# Mobile robot for unloading shipping containers

**Who needs it and why**
- Import warehouses empty containers of loose cartons by hand. The work is hot and heavy, and it is hard to staff.
- We want a robot arm on a self-driven base that drives in from the dock, finds the cartons and sets them down beside or behind itself.

**The load**
- Typical carton: 590 × 260 × 300 mm, 6 kg. Cartons stand tight together and lean up to 15° after transport.
- Aim: 400 cartons an hour.
- The arm carries 25 kg at its flange, gripper included, anywhere in its reach.
- From one standing place it reaches from wall to wall.

**Where it must fit**
- Container door: 2,340 mm wide, 2,280 mm high.
- Base: at most 1,300 mm wide and 2,500 mm long, guards and sensors included.
- Machine mass: at most 1,000 kg.
- Floors are dusty, and uneven by up to 15 mm between the points it stands on.

**Interfaces and standards**
- Dock supply: three-phase 200 V, 4 kW mean.
- Tool flange: ISO 9409-1-80-6-M8, so that customers can fit other tools.
- Electrical equipment to EN 60204-1.
- People may approach from any side. An emergency stop must not drop a carton.

**Volume and cost**
- 120 machines a year.
- Build cost aim: €60,000 a machine.
- Patterns and moulds: at most €120,000 in all.

**Maker**
- A machine builder with its own machine shop and sheet-metal shop.
- It can't cut curved-tooth gears or grind tooth flanks; both are bought in.

# The design

## What the brief asks of the arm

**1. Two cartons a pick.** 400 an hour leaves 9 s for single cartons, but 18 s for pairs. Two cartons weigh 12 kg, which leaves 13 kg for the gripper.

**2. Vacuum from above.** Jaws find no gap between tight cartons. The pad has 36 cups of 66 N. The less favoured carton gets 12, or 790 N for a weight of 59 N. One row overhangs, so each cup has a 1.2 mm restrictor that keeps the vacuum when it finds no carton.

**3. Six axes.** A four-axis palletising arm keeps its tool level and can't follow a leaning carton. The arm has 840 mm between shoulder and elbow, then 215 mm offset and 890 mm to the wrist. Its reach is 75 + 840 + √(215² + 890²) = 1,831 mm.

## Standing in a container

**4. Arm sunk into the base.** Its foot is 585 mm above the floor, 175 below the deck. The mast head then ends at 1,995 mm. On the deck it would end at 2,170 and leave only 110 mm under the door, where a dock ramp tilts the machine.

**5. Jacks instead of outriggers.** Outriggers would need width. The base works on two braked wheels and two jacks inside its outline, 1,306 mm apart lengthwise. Each jack runs down until it bears. The 15 mm steel floor plate, about 220 kg, is both chassis and ballast. By estimate the weight restores 3,600 N m sideways, against 1,460 from the loaded arm at rest, and 2,300 that its moves are planned within.

**6. Mast on the turret.** A mast on the deck would stand in the arm's 340° swing. On the turret, on the side away from the lower arm, it turns with J1.

**7. Scanners on opposite corners.** Two 270° scanners see all sides. Their guard cages set the overall width.

## Torque, axis by axis

| Axis | Ratio | Needed, N m | Rated / peak, N m |
|---|---|---|---|
| J1 | 130 | 900, planned | 980 / 2,450 |
| J2 | 120 | 1,360 | 1,225 / 3,060 |
| J3 | 100 | 520 | 520 / 1,500 |
| J4 | 66 | 96 | 100 / 250 |
| J5 | 81 | 107 | 110 / 210 |
| J6 | 39 | 21 | 55 / 135 |

The needs are estimates, to be tested.

**8. J1 to J3: cycloidal reducers.** They are bought with their main bearings, rated 980, 1,225 and 600 N m. J1 stops the arm's 202 kg m² from 210°/s in 202 × 3.67 / 900 = 0.82 s.

**9. J5 sets the wrist.** The cartons alone give 12 × 9.81 × 0.521 = 61 N m with the tool axis horizontal; the gripper and J6's share bring the worst case to 107. The gearing is 29/19 × 26/22 × 45 = 81, so 1.9 N m at the motor gives about 110 at 71 % efficiency. Ten windows take 0.9 kg out of the cup plate. That is 0.9 × 9.81 × 0.325 = 2.9 N m, about the whole margin.

**10. Wrist motors back in the forearm.** At the wrist centre, the two 2.2 kg motors would add about 16 N m to J3, which has none to spare. Shafts, spur gears and bought hypoid sets carry the drive forward.

**11. Iron, then aluminium.** Turret and lower arm are ductile iron: the same section in aluminium would bend about 2.4 times as far. The price is weight on J2. At J2's peak the lower arm's narrow middle, about 131 × 92 mm with 9 mm walls, sees at most about 3,060 N m / 95,000 mm³ = 32 MPa. From the elbow outward, where mass costs most torque, the castings are A356.

## Hose and leads

**12. Through the middle.** A hose beside the forearm would catch on cartons. Forearm and wrist have a 57 mm passage for a 16 mm hose and the tool cable. A fixed guard tube keeps them off J4's turning parts. The hose ends in a rotary union on the J6 axis, and the cable has two slack turns round it. From turret to elbow the motor leads run in one clamped sleeve.

**13. A stop that keeps its cartons.** The pump's starter lies ahead of the safety contactors, so it runs on. The brakes close 1.2 s after a stop begins, when J1 already stands.

## How it is made

At 120 a year, the pattern and mould budget decides most of this.

- **Seven arm castings:** sand cast. Die-casting tools for shapes this large would not fit the budget. Sand asks for draft of 1 to 1.5°, 3 mm of stock on main faces, and bosses with room for 3 mm of stray.
- **Covers, harness clamps, camera housing and guard tube:** laser-sintered PA12, with no moulds.
- **Chassis:** sawn tube and laser-cut plate, welded. The arm's seat is faced and the threads for arm, deck and panels are cut afterwards, so weld distortion doesn't reach them. The deck fits over the frame with 4 mm of play.
- **Deck, panels, cabinet:** laser-cut and folded steel sheet. Every cut edge that a hand meets, at the short ends of rims and tubes too, is broken by 0.3 mm before coating: left sharp, it would cut hands and shed its coat.
- **Spur gears:** hobbed from 16MnCr5 and case-hardened. A gear maker grinds only the J1 pair, which reaches 11 m/s.
- **Hubs, flange, shaft:** turned C45; J5 hub, flange and shaft have ground bearing seats.
- **Gripper:** 6061 plate, to save mass at the wrist.
- **Bought:** servo motors with brake and absolute encoder, reducers, hypoid and bevel sets, bearings, wheel drives, castors, jacks, pump, controls, scanners, lidar and camera.

## Assembly and service

1. Weld, machine, deburr and coat the chassis; fit wheels, scanners, pump and controls.
2. Join J1 reducer, turret and pedestal.
3. Fit the deck frame, lower the pedestal through it and bolt it down. Slide in the deck plate from behind and the insert from the front.
4. Add J1 motor, lower arm with both reducers, J2 motor, elbow and J3 motor.
5. Build wrist and forearm on the bench, then bolt them to the J4 hub.
6. Add harness, covers, panels, jacks, mast and gripper.

The deck plate lifts off to reach the pump, the arm's connectors and its rear bolts. Motor pinions are drawn on by a screw in the shaft end, so no press force passes the motors' bearings.

## Check against the brief

- **25 kg anywhere: missed as a lasting load.** Gripper and cartons weigh 23.5 kg, but J2 needs up to 111 % of its rating at full reach. That pose is for picking, not for waiting. The other 1.5 kg, held out with the cartons, adds 34 N m at J2, 21 at J3 and 8 each at J4 and J5, which puts all four over their ratings. They need stronger drives, sized from the wrist inward: J2 comes last, at 1,394 N m plus what the heavier drives add.
- **Leaning cartons, 15°:** J4 and J5 stay within rating by estimate, with 2 to 4 % in hand; to be tested.
- **400 an hour:** to be tested. A 180° swing takes about 1.7 s.
- **Wall to wall:** met for reach. Beside the wall the tool axis lies 1,010 mm out, and the wrist still reaches 1,487 mm ahead of J1 for the floor row and 813 mm for carton tops at 1,900 mm. The elbow's room at the walls is to be tested.
- **Driving in, finding cartons:** wheel drives, camera and lidar are drawn; to be tested.
- **Set-down beside or behind:** beside the base, a pair 520 mm wide has (2,340 − 1,172) / 2 = 584 mm to the wall; the arm's path there is to be tested. The floor behind is out of reach: the tool axis would lie 1,700 + 159 = 1,859 mm out, against 1,798. The brief allows either.
- **Door:** met; 1,995 mm high, under 2,280.
- **Base:** met; 1,172 × 2,226 mm over the scanner cages, within 1,300 × 2,500.
- **Mass:** 770 kg estimated. The chassis may add 100; to be weighed.
- **Uneven floor:** met between wheels and jacks, which reach 20 mm below wheel level; to be tested where a castor stands high.
- **Dust:** two fan filters and two vacuum filters; to be tested.
- **4 kW mean:** to be tested. Amplifier, pump and 24 V supply are rated for about 5 kW together.
- **Flange:** met for the six M8 on 80 mm, the pin hole, the 100 mm rim and the 50 mm pilot. The pilot is 10 mm deep and widens to the 57 mm passage behind it; open to 57 mm at the face, the flange would leave other tools only the rim to centre on. The tool cable reaches 17 + 3.5 = 20.5 mm from the axis, inside the pilot's 25.
- **EN 60204-1, approach from all sides, stop without a drop:** provided for; to be tested.
- **Build cost and pattern budget:** not costed. Parts, work and the seven castings' patterns must be priced against €60,000 and €120,000 before release. Sand castings, printed covers, folded sheet and bought gear sets serve it.

Weak spots:
- The gripper needs about 450 mm above a carton, so a layer close under the roof can't be taken from above. It must be drawn out one carton at a time by the front face, with the pad upright; its edge then hangs 391 − 300 = 91 mm below the carton, so on a flat floor the pad lands first. Such cartons need a stand over 91 mm high, with room beside it for the pad's edge, or a shorter pad; neither is drawn yet. The cups' sideways hold and the pace have to be tested.
- If the mains fail, a lasting hold is missed: only the check valves hold the vacuum, and the overhanging row soon empties its half of the pad. Each cup needs a valve that shuts when it finds no carton, and the base a vacuum tank that shuts toward the stopped pump and stays open to the pad without current. A leak test has to set the tank's size, and show that the valves stay open on leaky card.
- In the arm, only J1 has a hard stop. J2 to J6 must get stops too, or safe zone limits that are set in the robot controller and proved by test.

Release waits for every change and test named above. The model that follows has neither the stronger drives nor the cup valves and the vacuum tank yet.

design.py (build123d, millimetres) builds the pieces and their assembly, and ends with product, the parts list, where each made piece names the folder of its shop programs. Its other words: bodies: what moves as one, the first standing still; joins: how the copies of a body hold; joints: a tree, each at 0 in the pose drawn; stops: copies that meet at the end of a range; couples: gears, screws, belts and cables; rolls: how it runs on the floor; cables: drawn only; order: each copy with the way it comes from, and how far; show: about six seconds of the product at work; along: threaded on before the wire is fixed; yearly: how many are made in a year; spec: the ratings, loads, sizes and flows of such a product; drives: what moves each axis; tools: tool points with their payload; tolerances: datums, sizes and fits that matter, by piece. Part 1 of 7:

FILE: design.py
"""Container unloading robot: a six-axis hollow-wrist arm with camera mast and vacuum gripper, on a wheeled base."""

import math
from collections import namedtuple
from functools import cache

from build123d import *


# Every link has x forward, y to its left and z up. SIDE looks at the side that carries the lower arm: its heights are "out" from the middle plane.
TOP, SIDE, END = Plane.XY, Plane.XZ, Plane.YZ
CENTRE = [(0, 0)]


def polar(radius, angle, about=(0, 0)):
    return about[0] + radius * math.cos(math.radians(angle)), about[1] + radius * math.sin(math.radians(angle))


def ring(diameter, count, start=0, about=(0, 0)):
    return [polar(diameter / 2, start + k * 360 / count, about) for k in range(count)]


def grid(us, vs):
    return [(u, v) for u in us for v in vs]


def both(half, middle=0):
    return middle - half, middle + half


# ---- Axes
SHOULDER_OUT, SHOULDER_UP = 75, 425
LOWER_ARM, ELBOW_OFFSET, FOREARM, FLANGE = 840, 215, 890, 90
PASSAGE = 57  # through forearm and wrist
POSE = {"J1": 5, "J2": -51, "J3": 46, "J4": 3, "J5": 78, "J6": -32}
TRAVEL = {"J1": (-80, 260), "J2": (-100, 160), "J3": (-278, 180), "J4": (-200, 200), "J5": (-140, 140), "J6": (-270, 270)}

# ---- Shop standards
DRAFT, STOCK, SPOT, LEAD = 1.5, 3, 2, 0.5
EDGE_BREAK = 0.3  # chamfer on the cut edges that a hand meets, of panels and plates and at the ends of rims and tubes; it is cut, but not drawn
PITCH = {2.5: 0.45, 3: 0.5, 4: 0.7, 5: 0.8, 6: 1, 8: 1.25, 10: 1.5, 12: 1.75, 16: 2, 13.16: 1.337}
TAP_DRILL = {2.5: 2.05, 3: 2.5, 4: 3.3, 5: 4.2, 6: 5, 8: 6.8, 10: 8.5, 12: 10.2, 16: 14, 13.16: 11.8}
CLEAR = {2.5: 2.9, 3: 3.4, 4: 4.5, 5: 5.5, 6: 6.6, 8: 9, 10: 11, 12: 13.5, 16: 18}
HEAD = {2.5: 4.5, 3: 5.5, 4: 7, 5: 8.5, 6: 10, 8: 13, 10: 16, 12: 18, 16: 24}  # ISO 4762
SOCKET = {2.5: 2, 3: 2.5, 4: 3, 5: 4, 6: 5, 8: 6, 10: 8, 12: 10, 16: 14}
G_QUARTER = 13.16  # ISO 228 G1/4
KEYS = {10: (3, 1.4), 20: (6, 2.8), 22: (6, 2.8)}  # DIN 6885, by shaft: width, depth in the hub
DOWEL, DOWEL_LENGTH, DOWEL_SLIP = 6, 16, 6.1  # ISO 2338, pressed into one piece; the hole of the piece that comes off
TIGHT, SNUG, SLIP = 0.02, 0.01, 0.04  # interference of a gear or a bearing on its seat, and of the smallest bearings; clearance of a pilot
CORD, SQUEEZED, CORD_ROOM = 2, 1.5, 2.6  # O-rings: squeezed by 25%, in a recess that they fill to 80% at most
SHIM = 0.5  # nominal; each shim is picked at assembly, for backlash or preload
NIP = 0.1  # a clamped bearing ring stands so much proud of its seat
TAPER, TAPER_ABUTMENT = (20, 42, 15), 36  # taper roller bearing 32004 X, and the bore of the shoulder behind its cup
CLINCH = {4: (5.4, 7.9, 2), 6: (8.7, 11, 4)}  # self-clinching nuts: hole, body, height
STUD, TIE_EYE = 6, 2.2  # hole for a self-clinching stud; thickness of a cable tie's screw eye

# ---- Servo motors, each with brake and absolute encoder
Motor = namedtuple("Motor", "side length cap flange pilot spigot circle screw shaft shoulder reach key_end end_screw end_depth")
LARGE = Motor(130, 215, 40, 14, 110, 5, 145, 8, 22, 6, 50, 37, 6, 20)
MEDIUM = Motor(100, 170, 40, 12, 95, 3, 115, 6, 22, 6, 50, 37, 6, 20)
SMALL = Motor(60, 135, 28, 8, 50, 3, 70, 5, 10, 6, 25, 20, 4, 12)
PINION_REACH = 30  # from a small motor's face to the end of its pinion

# ---- Cycloidal reducers; lengths count from the carrier's face
Reducer = namedtuple("Reducer", "outer body pilot carrier bore flange_from flange_to length case_holes case_screw carrier_holes carrier_screw planet washer")
J1_REDUCER = Reducer(250, 210, 208, 176, 96, 36, 56, 72, ring(232, 16, 180)[1:], 10, ring(140, 12, 15), 12, 0, 0)
J2_REDUCER = Reducer(221, 184, 182, 160, 40, 48, 68, 80, ring(203, 16, 11.25), 10, ring(89, 12, 15), 12, 54, 0)
J3_REDUCER = Reducer(183, 150, 148, 124, 40, 42, 60, 68, ring(167, 16, 11.25), 8, ring(76, 12, 15), 10, 45, 2)
J1_RATIO, RING_PINS, CARRIER_SEAT = 30, 40, 4
SUN_MODULE, SUN_TEETH, PLANET_WIDTH, PLANET_GAP, CRANK = 1.25, 18, 10, 1, 20
INPUT_SEAL, CARRIER_RING = (35, 52, 7), 46
SEAL_WASHER = (6.7, 10, 1)  # under an input pinion's screw, whose bore leads past the input seal
CORE_CAP, ARM_CAP = (80, 8), (47, 7)

# ---- Pedestal; heights from its mounting face
FOOT, FOOT_THICK, FOOT_HOLES = 343, 22, grid(both(145), both(145))
PEDESTAL_RIM, PEDESTAL_TOP = 326, 224
J1_FACE, J1_SEAT = 172, 152  # carrier's face, and the seat of its screws
PANEL_FACE, PANEL_UP, PANEL_THICK = 178, 78, 5  # connector plate
PANEL_HOLES = grid(both(72), both(48, PANEL_UP))
PANEL_PORTS = [(0, 98), (-33, 57), (36, 57)]  # power, signals, vacuum
POWER_FLANGE, POWER_CUT, POWER_HOLES = (140, 43, 4), (108, 35), grid(both(65), both(16))  # rectangular connector, size 24 B
PORT, SIGNAL_THREAD, BATTERY_AT, BATTERY_PITCH = 25.5, 32, (0, 20), 96
TUBE_FLANGE, TUBE_HOLES = (100, 4), ring(86, 3, 30)
STOP_RADIUS, STOP_LUG, STOP_PIN, BUFFER = 139, 22, (20, 50), (26, 16)

# ---- Turret
TURRET_RADIUS, TURRET_TOP, TURRET_TAPER, GEAR_ROOM = 148, 302, 3, 274
TURRET_FACE, TURRET_DECK = J1_FACE + J1_REDUCER.flange_to, TURRET_TOP - 2
J1_MODULE, J1_PINION, J1_WHEEL, J1_WIDTH = 2, 23, 100, 18  # the teeth run at 6 m/s in a long swing, and touch 11 at top speed
J1_MOTOR_AT = (-J1_MODULE * (J1_PINION + J1_WHEEL) / 2, 0)
J1_GEARS = TURRET_TOP - LARGE.reach
J1_WHEEL_HOLES, J1_SLEEVE_PILOT, TUBE_SEAL = ring(98, 6), 82, (70, 90, 10)
J2_MOTOR_FACE, J2_FACE, CHEEK_RADIUS = 50, 84, 96
BUNDLE_TIE = (SHOULDER_OUT - LARGE.side / 2 - 7, SHOULDER_UP)
MAST_SEAT, MAST_FOOT_HOLES = ((-66, 8), (67, 137)), grid((-50, -8), (82, 122))

# ---- Lower arm: x along it, y to its back, z out. Rows: x, front, back, inner side, outer side, crest, fullness, fall from the crest
ARM_ROWS = [(0, -117, 117, 154, 256, 0, 0.85, 9), (50, -108, 119, 154, 255, 10, 0.85, 9), (125, -63, 121, 153, 252, 38, 0.85, 10),
            (210, -32, 124, 150, 248, 60, 0.85, 10), (310, -18, 124, 146, 243, 70, 0.85, 8), (410, -12, 120, 142, 238, 68, 0.85, 5),
            (520, -17, 114, 139, 231, 58, 0.85, 2), (610, -34, 110, 134, 223, 44, 0.85, 1), (710, -59, 106, 129, 214, 25, 0.9, 1),
            (790, -90, 100, 127, 210, 6, 0.95, 1), (LOWER_ARM, -97, 97, 126, 209, 0, 0.95, 1)]
ARM_PARTING, ARM_WALL, ARM_PAD, ARM_SECTIONS = 170, 9, 220, 30
BOSS_STRAY = 3  # of a sand-cast boss from its machined bolt circle
J3_MOTOR_FACE, J3_FACE = 30, 62
PLANET_ROOM, ARM_FLOOR = 15, 10  # behind each reducer
CLAMPS = [(44, 84, 243, 15), (655, 80, 221, -4)]  # x, y, height of the bosses, turn
CLAMP_HOLES, CLAMP_LEVEL = grid(both(32), (0,)), 14
HARNESS, HOSE, HOSE_AT, CLAMP_BOLT, HARNESS_AT = 42, 20, 24, 41, 69
SLEEVE_MOUTH, J1_BUNDLE, WRIST_BUNDLE = (-142, -112, 385), 44, 16

# ---- Elbow housing: x along J4, from the J3 axis. Barrel rows: x, radius
ELBOW_BACK, ELBOW_FRONT, ELBOW_DISC = 158, 298, 96
BARREL = [(152, 110), (205, 107), (235, 99), (265, 88), (304, 80)]
ELBOW_PAD = 116  # equipment pad, above J4
J4_BEARING, J4_BEARINGS_AT, J4_SEAL = (90, 125, 18), (231, 266), (120, 140, 10)
SEAL_PLATE_AT, SEAL_PLATE, SEAL_PLATE_CIRCLE, SEAL_PLATE_RING = 187, (188, 8), 177, 165
SEAL_PLATE_HOLES = ring(SEAL_PLATE_CIRCLE, 5, 18)
ELBOW_COVER_HOLES, COVER_THICK, COVER_DISH = ring(202, 4, 45), 4, (164, 8)
GUARD_TUBE, GUARD_FLANGE, GUARD_TUBE_HOLES = (48, PASSAGE - 4), (124, 5), ring(SEAL_PLATE_CIRCLE, 5, -18)[:4]
COIL_RADIUS, COIL_PITCH, COIL_FRONT, BESIDE_HOSE = 38, 60, 486, 16  # the wrist motors' leads, in the forearm
HARNESS_PORT, TOOL_HOSE, HOSE_BEND = (-44, -4), 16, 57
NOTCH_SIDES, NOTCH_UP, GROMMET = (-5, 42), 108, 12  # where leads and hose leave the barrel
NOTCH_WAYS = {"hose": (168, 6, TOOL_HOSE), "J3": (163.5, 21, 7), "J4": (163.5, 34, 7), "J3 encoder": (173.5, 19, 5), "J4 encoder": (173.5, 36, 5), "earth": (173.5, 27.5, 4)}  # x, y, diameter
TOOL_WAYS = {"hose": (0, TOOL_HOSE), "cable": (-17, 7)}  # y and diameter, through forearm and wrist
HOSE_BLOCK_AT, HOSE_BLOCK_HOLES, GUIDE_THICK = (312, 62), [(262, 48), (268, 78)], 6
ELBOW_PLUGS = [(138, 16), (212, -18)]  # blind, plugged threads
ELBOW_HEEL, ELBOW_RIB, NECK_BOSSES = [(-56, 84, 14), (-92, 38, 14)], [(76, 80, 5), (110, 77, 5)], [(186, 44), (208, 60)]
J4_SLOPE, J4_PLANE, J4_OFFSET = 25, 203, 28  # of the hypoid pinion
J4_PINION, J4_WHEEL, J4_HYPOID = 36, 72, 33
J4_DRIVE_FACE, J4_MOTOR_FACE, J4_DRIVE_END = 122, 139, 186
J4_PINION_AT, J4_MOTOR_AT = (0, J4_OFFSET), (0, J4_OFFSET - (J4_PINION + J4_WHEEL) / 2)
J4_DRIVE_HOLES, J4_DRIVE_DOWELS = grid(both(36), (-48, 64)), grid(both(36), (-16,))
J4_BOSS, J4_BOSS_AT, J4_CAP = 54, (0, J4_OFFSET + 3.5), (TAPER[1], 7)
J4_TAPERS_AT = (J4_DRIVE_FACE + TAPER[2], 155)  # the backs of the outer rings
J4_RING_WEB, J4_HUB_BACK = 221, 234
J4_BOLTS, J4_RING_HOLES = ring(74, 8), ring(74, 8, 22.5)

# ---- Forearm. Rows as for the lower arm, with y up
FOREARM_BACK, FOREARM_FRONT, FOREARM_RIM, FOREARM_WALL = 307, 692, 100, 8
FOREARM_ROWS = [(301, -76, 76, -74, 129, 0, 1.3, 0), (400, -77, 77, -68, 129, 0, 1.3, 0), (550, -74, 74, -54, 129, 0, 1.3, 0), (698, -70, 70, -46, 129, 0, 1.3, 0)]
FOREARM_PILOT, BAY_BACK, BAY_FRONT, BAY_HALF = (100, 3), 330, 672, 54
COVER_ROWS = [(334, -46, 46, 102, 107, 0, 0.7, 0), (342, -59, 59, 102, 118, 0, 0.8, 0), (356, -67, 67, 102, 126, 0, 0.85, 0), (385, -70, 70, 102, 129, 0, 0.9, 0),
              (550, -67, 67, 102, 129, 0, 0.9, 0), (676, -64, 64, 102, 129, 0, 0.9, 0)]
COVER_HOLES, COVER_SEAT = grid((319, 433, 547, 661), both(61)), 104

# ---- Wrist gearing; places are (y, z) on the forearm's end
WRIST_PINION, WRIST_WHEEL, SPUR_WIDTH, SPUR_HUB = 22, 26, 9, 1  # module 1
J5_MOTOR_PINION, J5_WHEEL, J5_MOTOR_HUB = 19, 29, 16.4  # the pair at the J5 motor, module 1; the pinion's hub lies under its roots
SPUR_CENTRES, SPUR_SLOPE = (WRIST_PINION + WRIST_WHEEL) / 2, 20
J5_HYPOID, J6_HYPOID, HYPOID_HEADS = 45, 22, (838, 854)
J5_PINION_AT, J6_PINION_AT = (-106, 26), (-109, -18)  # the J6 pinion's teeth pass over those of the J5 ring gear
SHAFT_AT, J6_MOTOR_AT = polar(SPUR_CENTRES, SPUR_SLOPE, J5_PINION_AT), polar(SPUR_CENTRES, SPUR_SLOPE, J6_PINION_AT)
J5_MOTOR_AT = polar((J5_MOTOR_PINION + J5_WHEEL) / 2, -90, SHAFT_AT)
KEEPER_HOLES, KEEPER_SEAT, KEEPER_THICK, END_DISC = [(-93, -31), (-88, 36), (-98, 4), (-117, 4)], 712, 8, (28, 4)
J5_MOTOR_FACE, CASE_BACK, CASE_FRONT, CASE_SEAT, CASE_FOOT = 488, 500, 530, 45, 12
CASE_HOLES, CASE_DOWELS, PLATE_DOWELS = grid((515,), (-44, -31)), grid((515,), (-16, 34)), grid((-53,), (0, 45))
B6901, NEEDLE, THRUST = (12, 24, 6), (17, 26, 16), (31.2, 9)  # the last two are the parts of a combined bearing NKXR 17 Z
SHAFT_BEARINGS_AT = (J5_MOTOR_FACE + PINION_REACH + SPUR_HUB, FOREARM_FRONT - B6901[2])
NEEDLES_AT, PINION_BORE, PINION_COLLAR = (729, 802), 32, 24  # the shoulders that take the thrust
BEVEL_TAPERS_AT, SPLINE, SPLINE_END = (67, 73), (6, 16, 20, 4), 112  # ISO 14: teeth, core, outside, width
BEVEL_MODULE, BEVEL_PINION, BEVEL_WHEEL, BEVEL_WIDTH = 2, 30, 45, 9

# ---- Wrist
WRIST_INNER, WRIST_OUTER, WRIST_RADIUS, WRIST_FLANGE = 66, 129, 68.5, 710
WRIST_HOLES, WRIST_DOWELS = grid((-98, -74, -46), both(54)), grid((-46,), both(36))
WRIST_COVER_ROWS = [(692.5, -70, 70, 66, 136, 0, 1.3, 0), (725, -68, 68, 66, 137, 0, 1.3, 0), (785, -57, 57, 66, 137, 0, 1.25, 0), (830, -61, 61, 66, 138, 0, 1.25, 0),
                    (868, -73, 73, 66, 139, 0, 1.3, 0), (FOREARM, -76.5, 76.5, 66, 139, 0, 1.3, 0)]
WRIST_COVER_HOLES, SHELL = grid((740, 800), (4,)), 2.5
ROLLER_BEARING, WRIST_SEAL, PASSAGE_SEAL, WRIST_CAP = (70, 100, 13), (100, 110, 5), (60, 68, 5), (125, 8)
TILT_SIDE, TILT_BACK, TILT_FRONT, TILT_PILOT, PASSAGE_SEAL_AT = 64, 14, 70, 68, 16
J5_HUB_BACK, J5_BEARING_AT, J5_HUB_END, J5_HUB_FLANGE, J5_RING_PILOT = BEVEL_TAPERS_AT[0] - TAPER[2], 75, 88, 71.5, (46, 2)
J5_HUB_HOLES, J5_RING_HOLES, J5_CLAMP_HOLES = ring(88, 12, 15), ring(56, 10), ring(110, 8, 22.5)
J6_BEARING_AT, RETAINER_FRONT = 52.5, 81
J6_BEARING_END = J6_BEARING_AT + ROLLER_BEARING[2]
RETAINER_HOLES, BEVEL_HOLES = ring(118, 12, 15), ring(65, 24)
TOOL_FACE, TOOL_PILOT, TOOL_HOLES, TOOL_PIN = 100, (50, 10), ring(80, 6, 30), [(40, 0)]  # ISO 9409-1-80-6-M8; behind its pilot the flange widens to the passage

# ---- Gripper: z up from the flange's face, x along the cartons
YOKE_UNDER, YOKE_THICK, FRAME_HALF, FRAME_BACK, CHEEK = -10, 12, 200, -90, 10
PLATE_TOP, PLATE_THICK = -232, 5
PAD_BACK, PAD_FRONT, PAD_HALF, PAD_TOP = -80, 256, 280, -184
CUP_X, CUP_PITCH, ZONE = range(-30, 231, 52), 96, 144
CUP_ROWS = (-CUP_PITCH, 0, CUP_PITCH)
CUPS = grid(CUP_X, [zone + row for zone in both(ZONE) for row in CUP_ROWS])
WINDOW_WIDTH, WINDOW_AHEAD = 60, (144, 246)  # windows between the manifolds' rows lighten the cup plate
PLATE_WINDOWS = {0: [(-44, 82), (98, 234)], CUP_PITCH: [(-84, 108), WINDOW_AHEAD], 2 * CUP_PITCH: [(80, 108), WINDOW_AHEAD]}  # y to either side, and the ends in x
CUP_HEIGHT, RESTRICTOR = 28, 1.2  # a cup as it grips, 15 shorter than free; its restrictor keeps the vacuum when it finds no carton
MANIFOLD, MANIFOLD_ROW, CHANNEL, GASKET = 15, 34, (15, 4.5), 1
MANIFOLD_UNDER = PLATE_TOP - PLATE_THICK - 0.8 * GASKET - MANIFOLD
GRIP = MANIFOLD_UNDER - CUP_HEIGHT
FILTER_X, FILTER_BORE, FILTER_THREADS = -58, 9, grid((0,), both(12))
FILTER_HOLES = [(FILTER_X + x, y) for x, y in FILTER_THREADS]
MANIFOLD_HOLES = grid((-4, 100, 204), [y for row in CUP_ROWS for y in both(12, row)])
YOKE_X, SOLE_X, BACK_Z = (-78, -60, -42), (-70, -10, 50), (-28, -200)
SENSOR_AT, SENSOR_NECK = (-40, -150), 16
SENSOR_HOLES = grid(SENSOR_AT[:1], both(24, SENSOR_AT[1]))
VALVE_AT, VALVE_HALF, VALVE_INLET = (-66, 0), 21, 104
VALVE_THREADS = grid(both(12), (0,))
VALVE_HOLES = [(VALVE_AT[0] + x, y) for x, y in VALVE_THREADS]
PAD_HOLES = [(-66, 268), (242, 268), (242, 14), (90, 14)]
LIP, LIP_HALF, GUARD, GUARD_HALF = -135, 220, (12, 30), 214
GUARD_HOLES = grid((LIP + GUARD[0] / 2 + 2,), (-180, -60, 60, 180))
CHEEK_TOP, CHEEK_SLOPE, SLOPE_LENGTH = -30, 28, 210
FRONT_HOLES = (30, 160)
CARTON, CARTONS_AT = (590, 260, 300), (136, 78)

# ---- Mast, on the turret
MAST, MAST_AT, MAST_TOP, MAST_FOOT, MAST_HEAD = 80, (-42, 340), 1322, 20, 88
MAST_PORTS = grid(both(31), both(31))
BRACKET_THICK, BRACKET_HOLES = 6, grid((MAST_AT[0],), (420, 468, 516))
LIDAR_AT = (166, 567)
LIDAR_HOLES = ring(80, 3, 90, LIDAR_AT)
JUNCTION_BOX, JUNCTION_AT = (100, 90, 125), (-152, 140)

# ---- Base: x across, y into the container, from the J1 axis
DECK, DECK_HALF, DECK_FRONT, DECK_BACK, DECK_RIM, DECK_THICK = 760, 480, 290, -1110, 30, 3
MOUNT, ARM_PLATE, ARM_SEAT, ARM_PLATE_THICK = 585, 440, 360, 22  # the seat is faced to this thickness after welding
POST_VENTS = grid(both(196), both(170))
FLOOR, FLOOR_THICK, BODY_HALF, NOSE_FRONT, TAIL = 195, 15, 476, 306, -1700
FLOOR_TOP = FLOOR + FLOOR_THICK
BEAM, BEAM_AT, BEAM_ENDS = (80, 5), 170, (-1060, 260)
POST, POST_Y, NOSE_TOP, PANEL = (50, 5), (-50, -570, -1081), 465, 2
POST_X, NOSE_POST_Y = BODY_HALF - POST[0] / 2, NOSE_FRONT - POST[0] / 2
RAIL_UNDER, NOSE_POST_TOP, SHEET_HOLE = DECK - DECK_THICK - POST[0], NOSE_TOP - 8, 7.5
WELD_PLAY = 4  # between the welded chassis and a sheet that fits over it; its threads for deck, panels, lid and arm are cut after welding
RAIL_X, RAIL_ENDS = DECK_HALF - DECK_THICK - WELD_PLAY - POST[0] / 2, (DECK_BACK + DECK_THICK + WELD_PLAY, DECK_FRONT - DECK_THICK - WELD_PLAY)
CROSS_Y = (RAIL_ENDS[0] + POST[0] / 2, POST_Y[1], 250)
DECK_SCREW_Y, DECK_SCREW_X = (-980, -700, -440, -200, 20, 200), (-215, -150, 150, 215)
HATCH_HALF, HATCH_ENDS, SLOT_HALF, SEAM = 405, (CROSS_Y[0] - 10, CROSS_Y[2] + 10), 185, 1
TAB, TAB_X, TAB_Y = (59, 40, 5), 375, (-700, -300, 15, 120)
LONG_TAB_Y, LONG_TAB_HOLES = -980, grid((-53, 0), (0,))
PANEL_Z, FACE_Z, NOSE_Z, NOSE_FACE_Z = (250, 460, 680), (280, 500, 650), (250, 430), (280, 400)
COWL_HALF = 230
SCREEN_AT, SCREEN = (-705, 586), (154, 250)
SCREEN_HOLES = grid(both(68, SCREEN_AT[0]), both(116, SCREEN_AT[1]))
STOP_AT, STOP_HOLE, VENTS = (-1520, 670), 22.3, [(y, 435) for y in range(-440, -119, 40)]
CABINET_HALF, CABINET_FRONT, CABINET_BACK, CABINET_TOP, CABINET_THICK = 452, -1244, -1690, 746, 3  # length
DOOR_WAY, DOOR_LAP, DOOR_ENDS, DOOR_RIM = (40 - CABINET_HALF, 190), 39, (FLOOR_TOP + 6, 708), 20  # beside it, a fixed wall carries all that has mains on it
LID_PLAY, LID_TAB = 3, (30, 5)
LID_HOLES = grid(both(CABINET_HALF - CABINET_THICK - LID_TAB[0] / 2), (CABINET_FRONT - 30, CABINET_BACK + 30))
DOOR_HOLES = grid((DOOR_WAY[0] - 16, DOOR_WAY[1] + 16), (260, 470, 680))
PENDANT, PENDANT_AT, PENDANT_SOCKET_AT, EYE_AT = (80, 220, 50), (285, 585), (385, 450), (390, 290)
MAGNET, MAGNETS_AT = (20, 5), grid((0,), both(70))
DUCT, INLET_AT, SWITCH_AT, SWITCH_HOLE = (120, 60, 3), (330, 290), (385, 620), 48
SWITCH_SCREWS = grid(both(28, SWITCH_AT[0]), both(36, SWITCH_AT[1]))
SELECTOR_AT, SELECTOR_NOTCH, KEY_TURN = (400, 520), (3.2, 13), both(45)  # IEC 60947-5-1, 22 mm
EARTH_BAR, EARTH_BAR_AT, EARTH_PITCH = (20, 190, 8), (416, 450), 18
EARTH_WAYS = ("inlet 1", "inlet 2", "pump", "arm", "amplifier", "door", "lid", "supply")
DOOR_EARTH, LID_EARTH, LUG, WASHER = (150, 450), (380, -1450), 1, 1.6
PEDESTAL_EARTHS, TURRET_EARTHS, ELBOW_EARTH, FOREARM_EARTH = grid(both(22), (-108,)), [(-2, 54), (-36, 42)], (128, 52), (-48, 38)
FAN, FAN_FLANGE, FAN_PITCH, FILTER_BASE, CABINET_FAN, SIDE_FAN = (120, 38), 5, 105, 2, (-1500, 380), (-720, 560)
CABLE_BUSH = (30, 11)
WHEEL, WHEEL_WIDTH, WHEEL_X, WHEEL_Y = 250, 60, 440, 130
DRIVE_HOLES = grid((-140, -65), both(45))
CASTORS, CASTOR_HOLES, CASTOR_WHEEL, CASTOR_TRAIL = grid(both(400), (-1480,)), grid(both(52.5), both(40)), 160, 55
JACKS, JACK_HOLES, JACK_WAY = grid(both(400), (-1176,)), grid(both(57), both(35)), 82  # between body and cabinet
JACK, JACK_FLANGE, RAM, JACK_FOOT, JACK_TRAVEL = (80, 270), (140, 100, 12), 50, (80, 20), (-20, 60)
# Each scanner stands off a corner and sees 270 degrees, along two sides of the base. It lies back between two plates, which a post joins in its blind quarter.
#   Places and turns; the rest is counted from a scanner
SCANNER_OUT, SCANNER_HOLES, SCANNER_HALF = 30, grid(both(35), (0,)), 50
SCANNERS = [((BODY_HALF + SCANNER_OUT, NOSE_FRONT + SCANNER_OUT), 0), ((-BODY_HALF - SCANNER_OUT, TAIL - SCANNER_OUT), 180)]
SCANNER_FOOT, SCANNER_LEAD, SCANNER_PLATE = [(-205, -48), (-172, -74), (-140, -48)], [(-250, -86)], 12
CAGE_RADIUS, CAGE_HEIGHT, CAGE_POST, SCANNER_GUARD = 80, 94, (-90, -30), 8
# Bought equipment: place, then width, length and height over its mounting face
Unit = namedtuple("Unit", "at size")
ON_FLOOR = {"Vacuum pump": Unit([(0, -640)], (200, 400, 220)), "Vision computer": Unit([(-325, -820)], (170, 260, 110)), "Wheel driver": Unit(grid(both(325), (-220,)), (100, 150, 50)),
            "Braking resistor": Unit([(325, -760)], (100, 260, 90))}
ON_WALL = {"Servo amplifier": Unit([(-40, 530)], (300, 260, 170)), "Robot controller": Unit([(-320, 530)], (160, 260, 150)),
           "Power supply": Unit([(187, 590)], (110, 130, 150)), "Contactor": Unit([(290, 590), (370, 590)], (56, 90, 90)), "Pump starter": Unit([(370, 310)], (46, 90, 90)),
           "Safety controller": Unit([(190, 290)], (136, 100, 115))}
# A hood on the two beams shuts the pump off from the bay; its halves lift out between the cross rails, and foil tape closes their joint.
#   Two fans blow along it from the motor's end, and the air leaves through the floor
HOOD_HALF, HOOD_TOP, HOOD_ENDS, HOOD_SCREW_Y = 134, 460, (-910, -300), (-880, -635, -575, -330)
FAN_HOOD, PUMP_HOOD = (HOOD_ENDS[0], (sum(HOOD_ENDS) - SEAM) / 2), ((sum(HOOD_ENDS) + SEAM) / 2, HOOD_ENDS[1])
HOOD_FANS, PUMP_LEAD, PUMP_PORTS, PUMP_HOSE_Y, AIR_OUTLET = grid(both(64), (388,)), (0, 290), grid(both(38), (150,)), -365, ((-8, 122), (-412, -310))
EXHAUST_WAY, SUCTION_WAY = [(x, PUMP_HOSE_Y) for x, _ in PUMP_PORTS]
BOARD, BOARD_AT, BOARD_HOLES, STANDOFF = (110, 70, 1.6), (240, 400), grid(both(50), both(30)), 9
TERMINALS = {"supply": (-34, 27), "controller supply": (-18, 27), "contactor 1": (6, 27), "contactor 2": (36, 27), "outputs": (21, 8), "channels": (0, -8),
             "left button": (-36, -27), "pendant": (0, -27), "right button": (36, -27)}


# ================================================================ Features

HOLE_TABLE = []  # every machined hole of the pieces built so far: kind, places, sizes


def on(plane, points, height=0):
    """Places on a face that looks along the plane's normal."""
    return [plane.location * Pos(u, v, height) for u, v in points]


def under(plane, points, height=0):
    """Places on a face that looks the other way."""
    return [place * Rot(180, 0, 0) for place in on(plane, points, height)]


def radial(plane, angle, radius, height, about=(0, 0), lean=0):
    """A place on a round wall that stands on the plane; lean is the wall's taper."""
    return on(plane, [about], height)[0] * Rot(0, 0, angle) * Pos(radius, 0, 0) * Rot(0, 90 - lean, 0)


def corners(profile):
    """The corners (radius, z) of a turned profile that is given as (diameter, z) or (diameter, z, chamfer)."""
    points, out = [Vector(p[0] / 2, p[1]) for p in profile], []
    for k, (given, point) in enumerate(zip(profile, points)):
        near = (points[k - 1], points[(k + 1) % len(points)])
        out += [point + (other - point).normalized() * given[2] for other in near] if len(given) > 2 else [point]
    return [(round(p.X, 4), round(p.Y, 4)) for p in out]


def shape(points, plane=TOP, radius=0):
    """A sketch through the points, its corners rounded."""
    with BuildSketch(plane) as sketch:
        area = sum(a[0] * b[1] - a[1] * b[0] for a, b in zip(points, [*points[1:], points[0]]))
        Polygon(*(points if area > 0 else points[::-1]), align=None)
        if radius:
            fillet(sketch.vertices(), radius)
    return sketch.sketch


def oblong(us, vs, plane=TOP, radius=0):
    return shape([(us[0], vs[0]), (us[1], vs[0]), (us[1], vs[1]), (us[0], vs[1])], plane, radius)


def discs(points, diameter, plane=TOP):
    with BuildSketch(plane) as sketch:
        with Locations(*points):
            Circle(diameter / 2)
    return sketch.sketch


def belt(circles, plane=TOP):
    """The outline of a belt round circles (u, v, radius), which are listed anticlockwise."""
    normals = [math.degrees(math.atan2(b[1] - a[1], b[0] - a[0]) - math.acos((a[2] - b[2]) / math.dist(a[:2], b[:2]))) for a, b in zip(circles, [*circles[1:], circles[0]])]
    with BuildSketch(plane) as sketch:
        with BuildLine():
            for k, (here, ahead) in enumerate(zip(circles, [*circles[1:], circles[0]])):
                CenterArc(here[:2], here[2], normals[k - 1], (normals[k] - normals[k - 1]) % 360)
                Line(polar(here[2], normals[k], here), polar(ahead[2], normals[k], ahead))
        make_face()
    return sketch.sketch


def half_section(profile, radius=0):
    """The sketch that a turned profile is revolved from; radius rounds the corners that lie off the axis."""
    with BuildSketch(Plane.XZ) as sketch:
        add(shape(corners(profile)))
        if radius:
            fillet([v for v in sketch.vertices() if v.X > 0], radius)
    return sketch.sketch


def sink(kind, places, profile, **sizes):
    """Cuts a round profile into the piece at each place."""
    HOLE_TABLE.append(dict(kind=kind, places=places, **sizes))
    tool = Solid.revolve(half_section(profile).face(), 360, Axis.Z)
    with Locations(*places):
        add(tool, mode=Mode.SUBTRACT)


def drilled(places, d, depth, kind="drill"):
    """Through holes; kind "tap" threads them, "ream" reams them, and a "passage" starts at the floor of a grease port."""
    sink(kind, places, [(0, 0), (d, 0), (d, -depth), (0, -depth)], d=d, depth=depth, through=True)


def drill_point(d):
    return d / 2 * math.tan(math.radians(20))


def tapped(places, size, depth):
    core, deep = TAP_DRILL[size], depth + 3 * PITCH[size]
    sink("tap", places, [(0, 0), (size, 0), (size, -depth), (core, -depth), (core, -deep), (0, -deep - drill_point(core))], d=size, depth=depth, deep=deep, through=False)


def grease_ports(places, deep):
    """M8 for a grease nipple, drilled on into the gear room. Each room has an inlet and a vent, both shut by set screws."""
    core, step = TAP_DRILL[8], min(deep, 20)
    sink("port", places, [(0, 0), (8, 0), (8, -13), (core, -13), (core, -step), (0, -step - 0.3 * core)], d=8, depth=13, deep=step, through=False)
    if deep > step:
        drilled([place * Pos(0, 0, -step) for place in places], 5, deep - step, "passage")


def reamed(places, d=DOWEL, depth=DOWEL_LENGTH / 2 + 0.5):
    core, deep = round(d) - 0.2, depth + 1
    sink("ream", places, [(0, 0), (d, 0), (d, -depth), (core, -depth), (core, -deep), (0, -deep - drill_point(core))], d=d, depth=depth, deep=deep, through=False)


def spot_faced(places, d, depth):
    sink("flat", places, [(0, 0), (d, 0), (d, -depth), (0, -depth)], d=d, depth=depth)


def countersunk(places, size, depth):
    drilled(places, CLEAR[size], depth)
    sink("countersink", places, [(0, 0), (2.24 * size, 0), (0, -1.12 * size)], d=2.24 * size)


def bored(places, *steps):
    """A stepped bore: (diameter, depth), or (diameter, depth, lead-in) for a seat; a seat that no chamfer tool reaches has a lead-in of 0."""
    profile, top = [(0, 0)], 0
    for d, depth, *lead in steps:
        profile += [(d + 2 * lead[0], -top), (d, -top - lead[0])] if any(lead) else [(d, -top)]
        profile, top = [*profile, (d, -depth)], depth
    sink("bore", places, [*profile, (0, -top)], steps=steps)


def round_pilot(pilot):
    """The first step of a bore, for an O-ring that lies round the other piece's pilot."""
    return pilot + 2 * CORD_ROOM, SQUEEZED


def faced(sketch, stock=12):
    """Mills away what stands over the sketch."""
    extrude(sketch, amount=stock, mode=Mode.SUBTRACT)


def motor_holes(motor, about=(0, 0)):
    return ring(motor.circle, 4, 45, about)


def tooth_half_angle(module, teeth, radius, backlash):
    """Half of a 20 degree involute tooth at that radius, in degrees."""
    involute = lambda a: math.tan(a) - a
    pitch, pressure = module * teeth / 2, math.radians(20)
    return math.degrees((math.pi * module / 2 - backlash) / (2 * pitch) + involute(pressure) - involute(math.acos(min(pitch * math.cos(pressure) / radius, 1))))


def backlash(module):
    return 0.05 * module


def tooth_gaps(module, teeth, plane=TOP):
    """The gaps of a spur gear that has a tooth on +x."""
    root, tip = module * (teeth / 2 - 1.25), module * (teeth / 2 + 1.2)
    radii = [root + (tip - root) * k / 5 for k in range(6)]
    flank = [polar(r, 180 / teeth - tooth_half_angle(module, teeth, r, backlash(module))) for r in radii]
    with BuildSketch() as gap:
        with BuildLine():
            upper, lower = Spline(*flank), Spline(*[(x, -y) for x, y in flank])
            Line(upper @ 0, lower @ 0)
            Line(upper @ 1, lower @ 1)
        make_face()
    return [plane.location * Rot(0, 0, (k + 0.5) * 360 / teeth) * gap.face() for k in range(teeth)]


def hobbed(module, teeth, start, end):
    extrude(tooth_gaps(module, teeth, TOP.offset(start)), amount=end - start, dir=(0, 0, 1), mode=Mode.SUBTRACT)


def keyway(bore, start, end):
    width, depth = KEYS[bore]
    extrude(oblong((0, bore / 2 + depth), both(width / 2), TOP.offset(start)), amount=end - start, mode=Mode.SUBTRACT)


def key_outline(shaft, start, end):
    """A round-ended key on the +x side of a shaft, drawn on the floor of its seat."""
    width, depth = KEYS[shaft]
    with BuildSketch(END.offset(shaft / 2 + depth - 0.2 - width)) as sketch:
        with Locations((0, (start + end) / 2)):
            SlotOverall(end - start, width, rotation=90)
    return sketch.sketch


def quarter(x, edge, widest, crest, top, full, fall):
    """A quarter of a link's section, from its widest line to its crest; full is 0.55 for an ellipse and 1.3 for nearly square."""
    a, b = Vector(x, edge, widest), Vector(x, crest, top)
    wide, high = crest - edge, top - widest
    corner = Vector(x, edge + math.copysign(high * math.tan(math.radians(DRAFT)), wide), top - math.copysign(wide * math.tan(math.radians(fall)), high))
    reach, middle = 0.75 * full, (a + b) / 2
    return Edge.make_bezier(a, a + (corner - a) * reach, middle + (corner - middle) * min(full, 1), b + (corner - b) * reach, b)


def section_edges(row, widest, inner_full, sides=(1, 2)):
    x, inner, outer, crest, full, fall = row[0], *row[3:]
    edges = [quarter(x, row[k], widest, crest, outer, full, fall) for k in sides]
    if inner < widest - 1e-6:
        edges += [quarter(x, row[k], widest, crest, inner, inner_full, 0) for k in sides]
    else:
        edges.append(Edge.make_line((x, row[sides[0]], widest), (x, row[2] if len(sides) > 1 else crest, widest)))
    if len(sides) == 1:
        edges.append(Edge.make_line((x, crest, outer), (x, crest, min(inner, widest))))
    return edges


def evenly(rows, count):
    """Rows at even steps, on curves that pass through the given ones and never overshoot them."""
    steps = [math.hypot(b[0] - a[0], max(abs(v - u) for u, v in zip(a[1:5], b[1:5]))) for a, b in zip(rows, rows[1:])]
    rates = [[(v - u) / h for u, v in zip(a, b)] for a, b, h in zip(rows, rows[1:], steps)]
    slopes = [rates[0], *([2 * p * q / (p + q) if p * q > 0 else 0 for p, q in zip(a, b)] for a, b in zip(rates, rates[1:])), rates[-1]]
    for i in range(count):
        s, k = i * sum(steps) / (count - 1), 0
        while k < len(steps) - 1 and s > steps[k]:
            s, k = s - steps[k], k + 1
        t, h = s / steps[k], steps[k]
        yield [(1 + 2 * t) * (1 - t) ** 2 * a + t * (1 - t) ** 2 * h * p + t * t * (3 - 2 * t) * b + t * t * (t - 1) * h * q for a, b, p, q in zip(rows[k], rows[k + 1], slopes[k], slopes[k + 1])]


def sections(rows, widest, plane=TOP, inner_full=0.9, count=22):
    """The sections that a link is lofted through."""
    return [plane.location * Face(Wire(section_edges(row, widest, inner_full))) for row in evenly(rows, count)]


def round_end(row, widest, side, plane=TOP, inner_full=0.9):
    """Closes a link round its joint: half of the end section turns about the joint's axis. side: 2 at its start, 1 at its end."""
    half = plane.location * Face(Wire(section_edges(row, widest, inner_full, (side,))))
    revolve(half, Axis(plane.from_local_coords((row[0], row[5], 0)), plane.z_dir), 180)


def within(rows, wall):
    """The rows of the room behind a wall."""
    return [(x, front + wall, back - wall, inner + wall, outer - wall, *rest) for x, front, back, inner, outer, *rest in rows]


def drafted_ends(start, end, parting, reach=400):
    """Trims a form between two stations along x, with draft to both sides of a parting that lies so far out."""
    lean = reach * math.tan(math.radians(1))
    plan = [(start, -parting), (start + lean, -parting - reach), (end - lean, -parting - reach), (end, -parting), (end - lean, reach - parting), (start + lean, reach - parting)]
    extrude(shape(plan), amount=reach, both=True, mode=Mode.INTERSECT)


def edges_at(part, plane, height):
    """The edges that lie at one height over a plane."""
    return [e for e in part.edges() if all(abs(plane.to_local_coords(e @ t).Z - height) < 1e-3 for t in (0, 0.3, 0.7))]


# ================================================================ Castings: the form, the room that a core leaves, and the machined piece


@cache
def pedestal_form():
    with BuildPart() as form:
        extrude(oblong(both(FOOT / 2), both(FOOT / 2), TOP.offset(-STOCK), 28), amount=FOOT_THICK + SPOT + STOCK, taper=DRAFT)
        revolve(half_section([(0, 0), (PEDESTAL_RIM + 9, 0), (PEDESTAL_RIM, PEDESTAL_TOP, 2), (0, PEDESTAL_TOP)]), Axis.Z)
        fillet(form.edges(Select.NEW), 3)
        extrude(oblong(both(90), (-PANEL_FACE - 5, -100), TOP.offset(-STOCK), 6), amount=PANEL_UP + 64, taper=1.2)  # connector box
        floor = J1_FACE + CARRIER_SEAT
        revolve(half_section([(0, floor), (305, floor), (310, PEDESTAL_TOP + 20), (0, PEDESTAL_TOP + 20)], 3), Axis.Z, mode=Mode.SUBTRACT)  # the rim hides the reducer
        extrude(oblong(both(STOP_LUG / 2), (-160, 11 - STOP_RADIUS), TOP.offset(floor - 1), 3), amount=PEDESTAL_TOP - floor, taper=DRAFT)  # the turret's buffer stops here
    return form.part


@cache
def pedestal_room():
    with BuildPart() as room:
        revolve(half_section([(0, -20), (314, -20), (306, J1_SEAT - SPOT), (0, J1_SEAT - SPOT)], 10), Axis.Z)
        extrude(oblong(both(62), (-PANEL_FACE + 9, -100), TOP.offset(-20), 10), amount=PANEL_UP + 66, taper=1.2)
        extrude(discs(CENTRE, 56, TOP.offset(J1_SEAT - 4)), amount=J1_FACE + CARRIER_SEAT - J1_SEAT + 4, taper=1)
        split(bisect_by=TOP.offset(-STOCK))
    return room.part


def panel_seat():
    return oblong(both(100), (-10, 160), SIDE.offset(PANEL_FACE))


def panel_window():
    return oblong(both(58), (14, 119), SIDE.offset(PANEL_FACE - 18), 11)


def make_pedestal():
    with BuildPart() as pedestal:
        add(pedestal_form())
        add(pedestal_room(), mode=Mode.SUBTRACT)
        split(bisect_by=TOP)
        spot_faced(on(TOP, FOOT_HOLES, FOOT_THICK + SPOT), 32, SPOT)
        drilled(on(TOP, FOOT_HOLES, FOOT_THICK), CLEAR[16], FOOT_THICK)
        floor = J1_FACE + CARRIER_SEAT
        bored(on(TOP, CENTRE, floor), (J1_REDUCER.carrier, CARRIER_SEAT, LEAD), (TUBE_FLANGE[0], CARRIER_SEAT + TUBE_FLANGE[1] + 0.5, LEAD), (64, 28))
        spot_faced(under(TOP, J1_REDUCER.carrier_holes, J1_SEAT - SPOT), 22, SPOT)
        drilled(on(TOP, J1_REDUCER.carrier_holes, J1_FACE), CLEAR[12], J1_FACE - J1_SEAT)
        spot_faced(under(TOP, PEDESTAL_EARTHS, J1_SEAT - SPOT), 40, SPOT)
        tapped(under(TOP, PEDESTAL_EARTHS, J1_SEAT), 6, 11)
        faced(panel_seat())
        faced(panel_window(), 20)
        tapped(on(SIDE, PANEL_HOLES, PANEL_FACE), 5, 10)
    return pedestal.part


@cache
def turret_form():
    foot, lean = TURRET_FACE - STOCK, math.tan(math.radians(1))
    top, near = SHOULDER_UP + CHEEK_RADIUS, J2_FACE + CARRIER_SEAT + SPOT
    with BuildPart() as cheek:  # carries J2
        extrude(belt([(SHOULDER_OUT, SHOULDER_UP, CHEEK_RADIUS), (SHOULDER_OUT, foot - 20, CHEEK_RADIUS + 5)], SIDE), amount=120)
        spread = (top - foot) * lean
        extrude(shape([(-J2_MOTOR_FACE + 1, top + 1), (-near, top + 1), (-near - spread, foot + 10), (-J2_MOTOR_FACE + 1 + spread, foot + 10)], END), amount=300, both=True, mode=Mode.INTERSECT)
        fillet([e for e in cheek.edges() if e.center().Z > foot + 20 and abs(e.tangent_at(0.5).Y) < 0.5], 6)
    with BuildPart() as form:
        extrude(belt([(0, 0, TURRET_RADIUS), (160, -78, 28), (160, 10, 28)], TOP.offset(foot)), amount=TURRET_DECK - foot, taper=TURRET_TAPER)
        fillet(edges_at(form, TOP, TURRET_DECK), 8)
        extrude(oblong(both(69, J1_MOTOR_AT[0]), both(69), TOP.offset(foot), 18), amount=TURRET_TOP + STOCK - foot, taper=DRAFT)  # seat of the J1 motor
        fillet(form.edges(Select.NEW), 3)
        extrude(oblong(*MAST_SEAT, TOP.offset(foot), 14), amount=TURRET_TOP + STOCK - foot, taper=DRAFT)  # seat of the mast
        fillet(form.edges(Select.NEW), 3)
        add(cheek.part)
        fillet(form.edges(Select.NEW), 6)
        loft([oblong((152, 172), (-60, 26), TOP.offset(TURRET_TOP - 6), 6), oblong((154, 168), (-60, -44), TOP.offset(TURRET_TOP + 52), 5)])  # gusset
    return form.part


@cache
def turret_room():
    with BuildPart() as room:
        wide = J1_REDUCER.pilot - 2 * STOCK
        revolve(half_section([(0, TURRET_FACE - STOCK), (wide, TURRET_FACE - STOCK), (wide - 2, GEAR_ROOM - STOCK, 3), (68, GEAR_ROOM - STOCK, 3), (66, TURRET_DECK), (0, TURRET_DECK)]), Axis.Z)
        extrude(shape([(130, -22), (172, -22), (172, -86), (104, -108)], TOP.offset(TURRET_FACE - STOCK), 10), amount=48, taper=3)  # lightens the cheek's foot
        fillet(edges_at(room, TOP, TURRET_FACE - STOCK + 48), 5)
    return room.part

def turret_seats():
    return [oblong(both(76, J1_MOTOR_AT[0]), both(80), TOP.offset(TURRET_TOP)), oblong((-80, 14), (58, 148), TOP.offset(TURRET_TOP))]


def screw_room(motor, reducer):
    return motor.spigot + reducer.carrier_screw + reducer.washer + 1


def motor_seat(motor, reducer, about, motor_face, carrier_face):
    """The bores of J2 or J3: motor on one side of the wall, the reducer's carrier on the other, a seal between."""
    heads, wall = screw_room(motor, reducer), carrier_face - motor_face
    bored(under(SIDE, [about], motor_face - 6), (round(1.38 * motor.side), 6), (motor.pilot, 6 + heads, LEAD), (INPUT_SEAL[1], 6.5 + heads + INPUT_SEAL[2], LEAD), (42, 7 + wall))
    bored(on(SIDE, [about], carrier_face + CARRIER_SEAT + 6), (reducer.body + 6, 6), (reducer.carrier, 6 + CARRIER_SEAT, LEAD), (CARRIER_RING + 2 * CORD, 6 + CARRIER_SEAT + SQUEEZED))
    drilled(on(SIDE, [(about[0] + u, about[1] + v) for u, v in reducer.carrier_holes], carrier_face), CLEAR[reducer.carrier_screw], wall - heads)
    tapped(under(SIDE, motor_holes(motor, about), motor_face), motor.screw, 2.5 * motor.screw)


def on_skirt(angle, height):
    return radial(TOP, angle, TURRET_RADIUS - (height - TURRET_FACE + STOCK) * math.tan(math.radians(TURRET_TAPER)), height, lean=TURRET_TAPER)


def on_cheek(angle, out):
    return radial(SIDE, angle, CHEEK_RADIUS, out, (SHOULDER_OUT, SHOULDER_UP))


J1_PORTS, J2_INLET = [on_skirt(angle, 264) for angle in (64, 136)], [on_cheek(30, J2_FACE - 5)]
TURRET_TIES = [under(SIDE, [BUNDLE_TIE], J2_MOTOR_FACE)[0] * Rot(0, 0, 180), on_skirt(232, 280) * Rot(0, 0, -90)]


def make_turret():
    with BuildPart() as turret:
        add(turret_form())
        add(turret_room(), mode=Mode.SUBTRACT)
        split(bisect_by=TOP.offset(TURRET_FACE))
        room = GEAR_ROOM - TURRET_FACE
        bored(under(TOP, CENTRE, TURRET_FACE), round_pilot(J1_REDUCER.pilot), (J1_REDUCER.pilot, room, LEAD), (TUBE_SEAL[1], room + TUBE_SEAL[2] + 0.5, LEAD), (74, TURRET_TOP - TURRET_FACE))
        tapped(under(TOP, J1_REDUCER.case_holes, TURRET_FACE), 10, 17)
        reamed(under(TOP, [(STOP_RADIUS, 0)], TURRET_FACE), STOP_PIN[0], STOP_PIN[1] - BUFFER[1])
        for seat in turret_seats():
            faced(seat, STOCK)
        bored(on(TOP, [J1_MOTOR_AT], TURRET_TOP), round_pilot(LARGE.pilot), (LARGE.pilot, LARGE.spigot + 1, LEAD), (J1_MODULE * J1_PINION + 12, LARGE.reach + 12))
        tapped(on(TOP, motor_holes(LARGE, J1_MOTOR_AT), TURRET_TOP), 8, 18)
        tapped(on(TOP, MAST_FOOT_HOLES, TURRET_TOP), 10, 17)
        tapped(on(TOP, TURRET_EARTHS, TURRET_DECK), 6, 11)
        tapped(TURRET_TIES, 6, 12)
        grease_ports(J1_PORTS, 44)
        grease_ports(J2_INLET, CHEEK_RADIUS - 19)
        motor_seat(LARGE, J2_REDUCER, (SHOULDER_OUT, SHOULDER_UP), J2_MOTOR_FACE, J2_FACE)
    return turret.part


ARM_JOINTS = [(0, J2_REDUCER, J2_FACE), (LOWER_ARM, J3_REDUCER, J3_FACE)]


def boss_radius(reducer):
    """Leaves half a diameter beside the case screws' threads, wherever the boss strays."""
    return round(math.hypot(*reducer.case_holes[0]), 1) + reducer.case_screw + BOSS_STRAY


# Grease enters J2 and J3 on the motor's side, passes through the reducer, and leaves behind the planet gears.
J2_VENT, J3_VENT = [radial(TOP, 225, ARM_ROWS[0][2], 172)], [radial(TOP, 45, boss_radius(J3_REDUCER) + 0.5, 138, (LOWER_ARM, 0))]


def clamp_plane(x, y, height, turn):
    return Plane((x, y, height), x_dir=(*polar(1, turn), 0), z_dir=(0, 0, 1))


def arm_pad(inset):
    """The foot of the flat, drop-shaped face at the elbow."""
    return belt([(LOWER_ARM - 2, 2, 85 - inset), (716, 86, 22 - inset)], TOP.offset(ARM_PARTING + 4))


@cache
def lower_arm_form():
    with BuildPart() as pad:
        extrude(arm_pad(0), amount=ARM_PAD - ARM_PARTING - 4, taper=8)
        fillet(edges_at(pad, TOP, ARM_PAD), 5)
    with BuildPart() as form:
        loft(sections(ARM_ROWS, ARM_PARTING, count=ARM_SECTIONS))
        round_end(ARM_ROWS[0], ARM_PARTING, 2)
        round_end(ARM_ROWS[-1], ARM_PARTING, 1)
        for x, reducer, face in ARM_JOINTS:
            high = ARM_PARTING - 1 - (face + reducer.flange_to - STOCK)
            with Locations(*under(TOP, [(x, 0)], ARM_PARTING - 1)):
                Cone(boss_radius(reducer) + high * math.tan(math.radians(1)), boss_radius(reducer), high, align=(Align.CENTER, Align.CENTER, Align.MIN))
        add(pad.part)
        for clamp in CLAMPS:
            with Locations(*on(clamp_plane(*clamp), CLAMP_HOLES, 2)):
                Cone(16, 12, 38, align=(Align.CENTER, Align.CENTER, Align.MAX))
    return form.part


@cache
def lower_arm_room():
    rows = within(ARM_ROWS, ARM_WALL)
    with BuildPart() as room:
        loft(sections(rows, ARM_PARTING, count=ARM_SECTIONS))
        round_end(rows[0], ARM_PARTING, 2)
        round_end(rows[-1], ARM_PARTING, 1)
        extrude(arm_pad(ARM_WALL + 2), amount=ARM_PAD - ARM_WALL - ARM_PARTING - 4, taper=8)
        extrude(discs([(LOWER_ARM, 0)], ARM_CAP[0] + 14, TOP.offset(ARM_PAD)), amount=-ARM_WALL - 4, taper=8, mode=Mode.SUBTRACT)
        extrude(discs([(LOWER_ARM, 0)], ARM_CAP[0] - 10, TOP.offset(ARM_PAD - 2 * ARM_WALL)), amount=ARM_WALL, taper=8)  # cores the cap's boss out to a ring
        for x, reducer, face in ARM_JOINTS:
            mouth, floor = face + reducer.flange_to - STOCK, face + reducer.length + PLANET_ROOM
            extrude(discs([(x, 0)], 2 * boss_radius(reducer), TOP.offset(mouth)), amount=floor + ARM_FLOOR - mouth, mode=Mode.SUBTRACT)
            wide, hole = reducer.pilot - 12, CORE_CAP[0] - 12
            revolve(Pos(x, 0) * half_section([(0, mouth), (wide, mouth), (wide - 2, floor - STOCK, 3), (hole, floor - STOCK), (hole - 1, floor + ARM_FLOOR + 2), (0, floor + ARM_FLOOR + 2)]), Axis((x, 0, 0), (0, 0, 1)))
        for clamp in CLAMPS:  # metal behind the clamps' threads
            with Locations(*on(clamp_plane(*clamp), CLAMP_HOLES)):
                Cone(9, 12, 20, align=(Align.CENTER, Align.CENTER, Align.MAX), mode=Mode.SUBTRACT)
    return room.part


def make_lower_arm():
    with BuildPart() as arm:
        add(lower_arm_form())
        add(lower_arm_room(), mode=Mode.SUBTRACT)
        for x, reducer, face in ARM_JOINTS:
            seat, pilot = face + reducer.flange_to, reducer.length - reducer.flange_to
            extrude(discs([(x, 0)], 2 * boss_radius(reducer) + 4, TOP.offset(seat)), amount=-STOCK, mode=Mode.SUBTRACT)
            floor = pilot + PLANET_ROOM
            bored(under(TOP, [(x, 0)], seat), round_pilot(reducer.pilot), (reducer.pilot, floor, LEAD), (CORE_CAP[0], floor + CORE_CAP[1], LEAD), (CORE_CAP[0] - 6, floor + ARM_FLOOR + 1))
            tapped(under(TOP, [(x + u, v) for u, v in reducer.case_holes], seat), reducer.case_screw, 1.7 * reducer.case_screw)
        bored(on(TOP, [(LOWER_ARM, 0)], ARM_PAD), (ARM_CAP[0], ARM_CAP[1] + 2, 1), (ARM_CAP[0] - 6, 24))
        grease_ports(J2_VENT, 29)
        grease_ports(J3_VENT, 24)
        for clamp in CLAMPS:
            spot_faced(on(clamp_plane(*clamp), CLAMP_HOLES, 6), 28, 6)
            tapped(on(clamp_plane(*clamp), CLAMP_HOLES), 6, 12)
    return arm.part


J4_AXIS = Plane((0, 0, ELBOW_OFFSET), x_dir=END.x_dir, z_dir=END.z_dir)
J4_DRIVE = Plane((J4_PLANE, 0, ELBOW_OFFSET), x_dir=(-1, 0, 0), z_dir=(0, *polar(1, -J4_SLOPE)))
ELBOW_PARTING, ELBOW_WEB = J3_MOTOR_FACE - STOCK, J3_FACE + CARRIER_SEAT + SPOT
GUIDE_SEAT = ELBOW_PARTING + SPOT
J3_INLET = [radial(SIDE, 210, ELBOW_DISC - 0.8, J3_FACE - 5)]
J4_VENT, J4_INLET = on(TOP, [(204, 0)], ELBOW_OFFSET + ELBOW_PAD), on(TOP, [(31, 14)], J4_MOTOR_FACE)
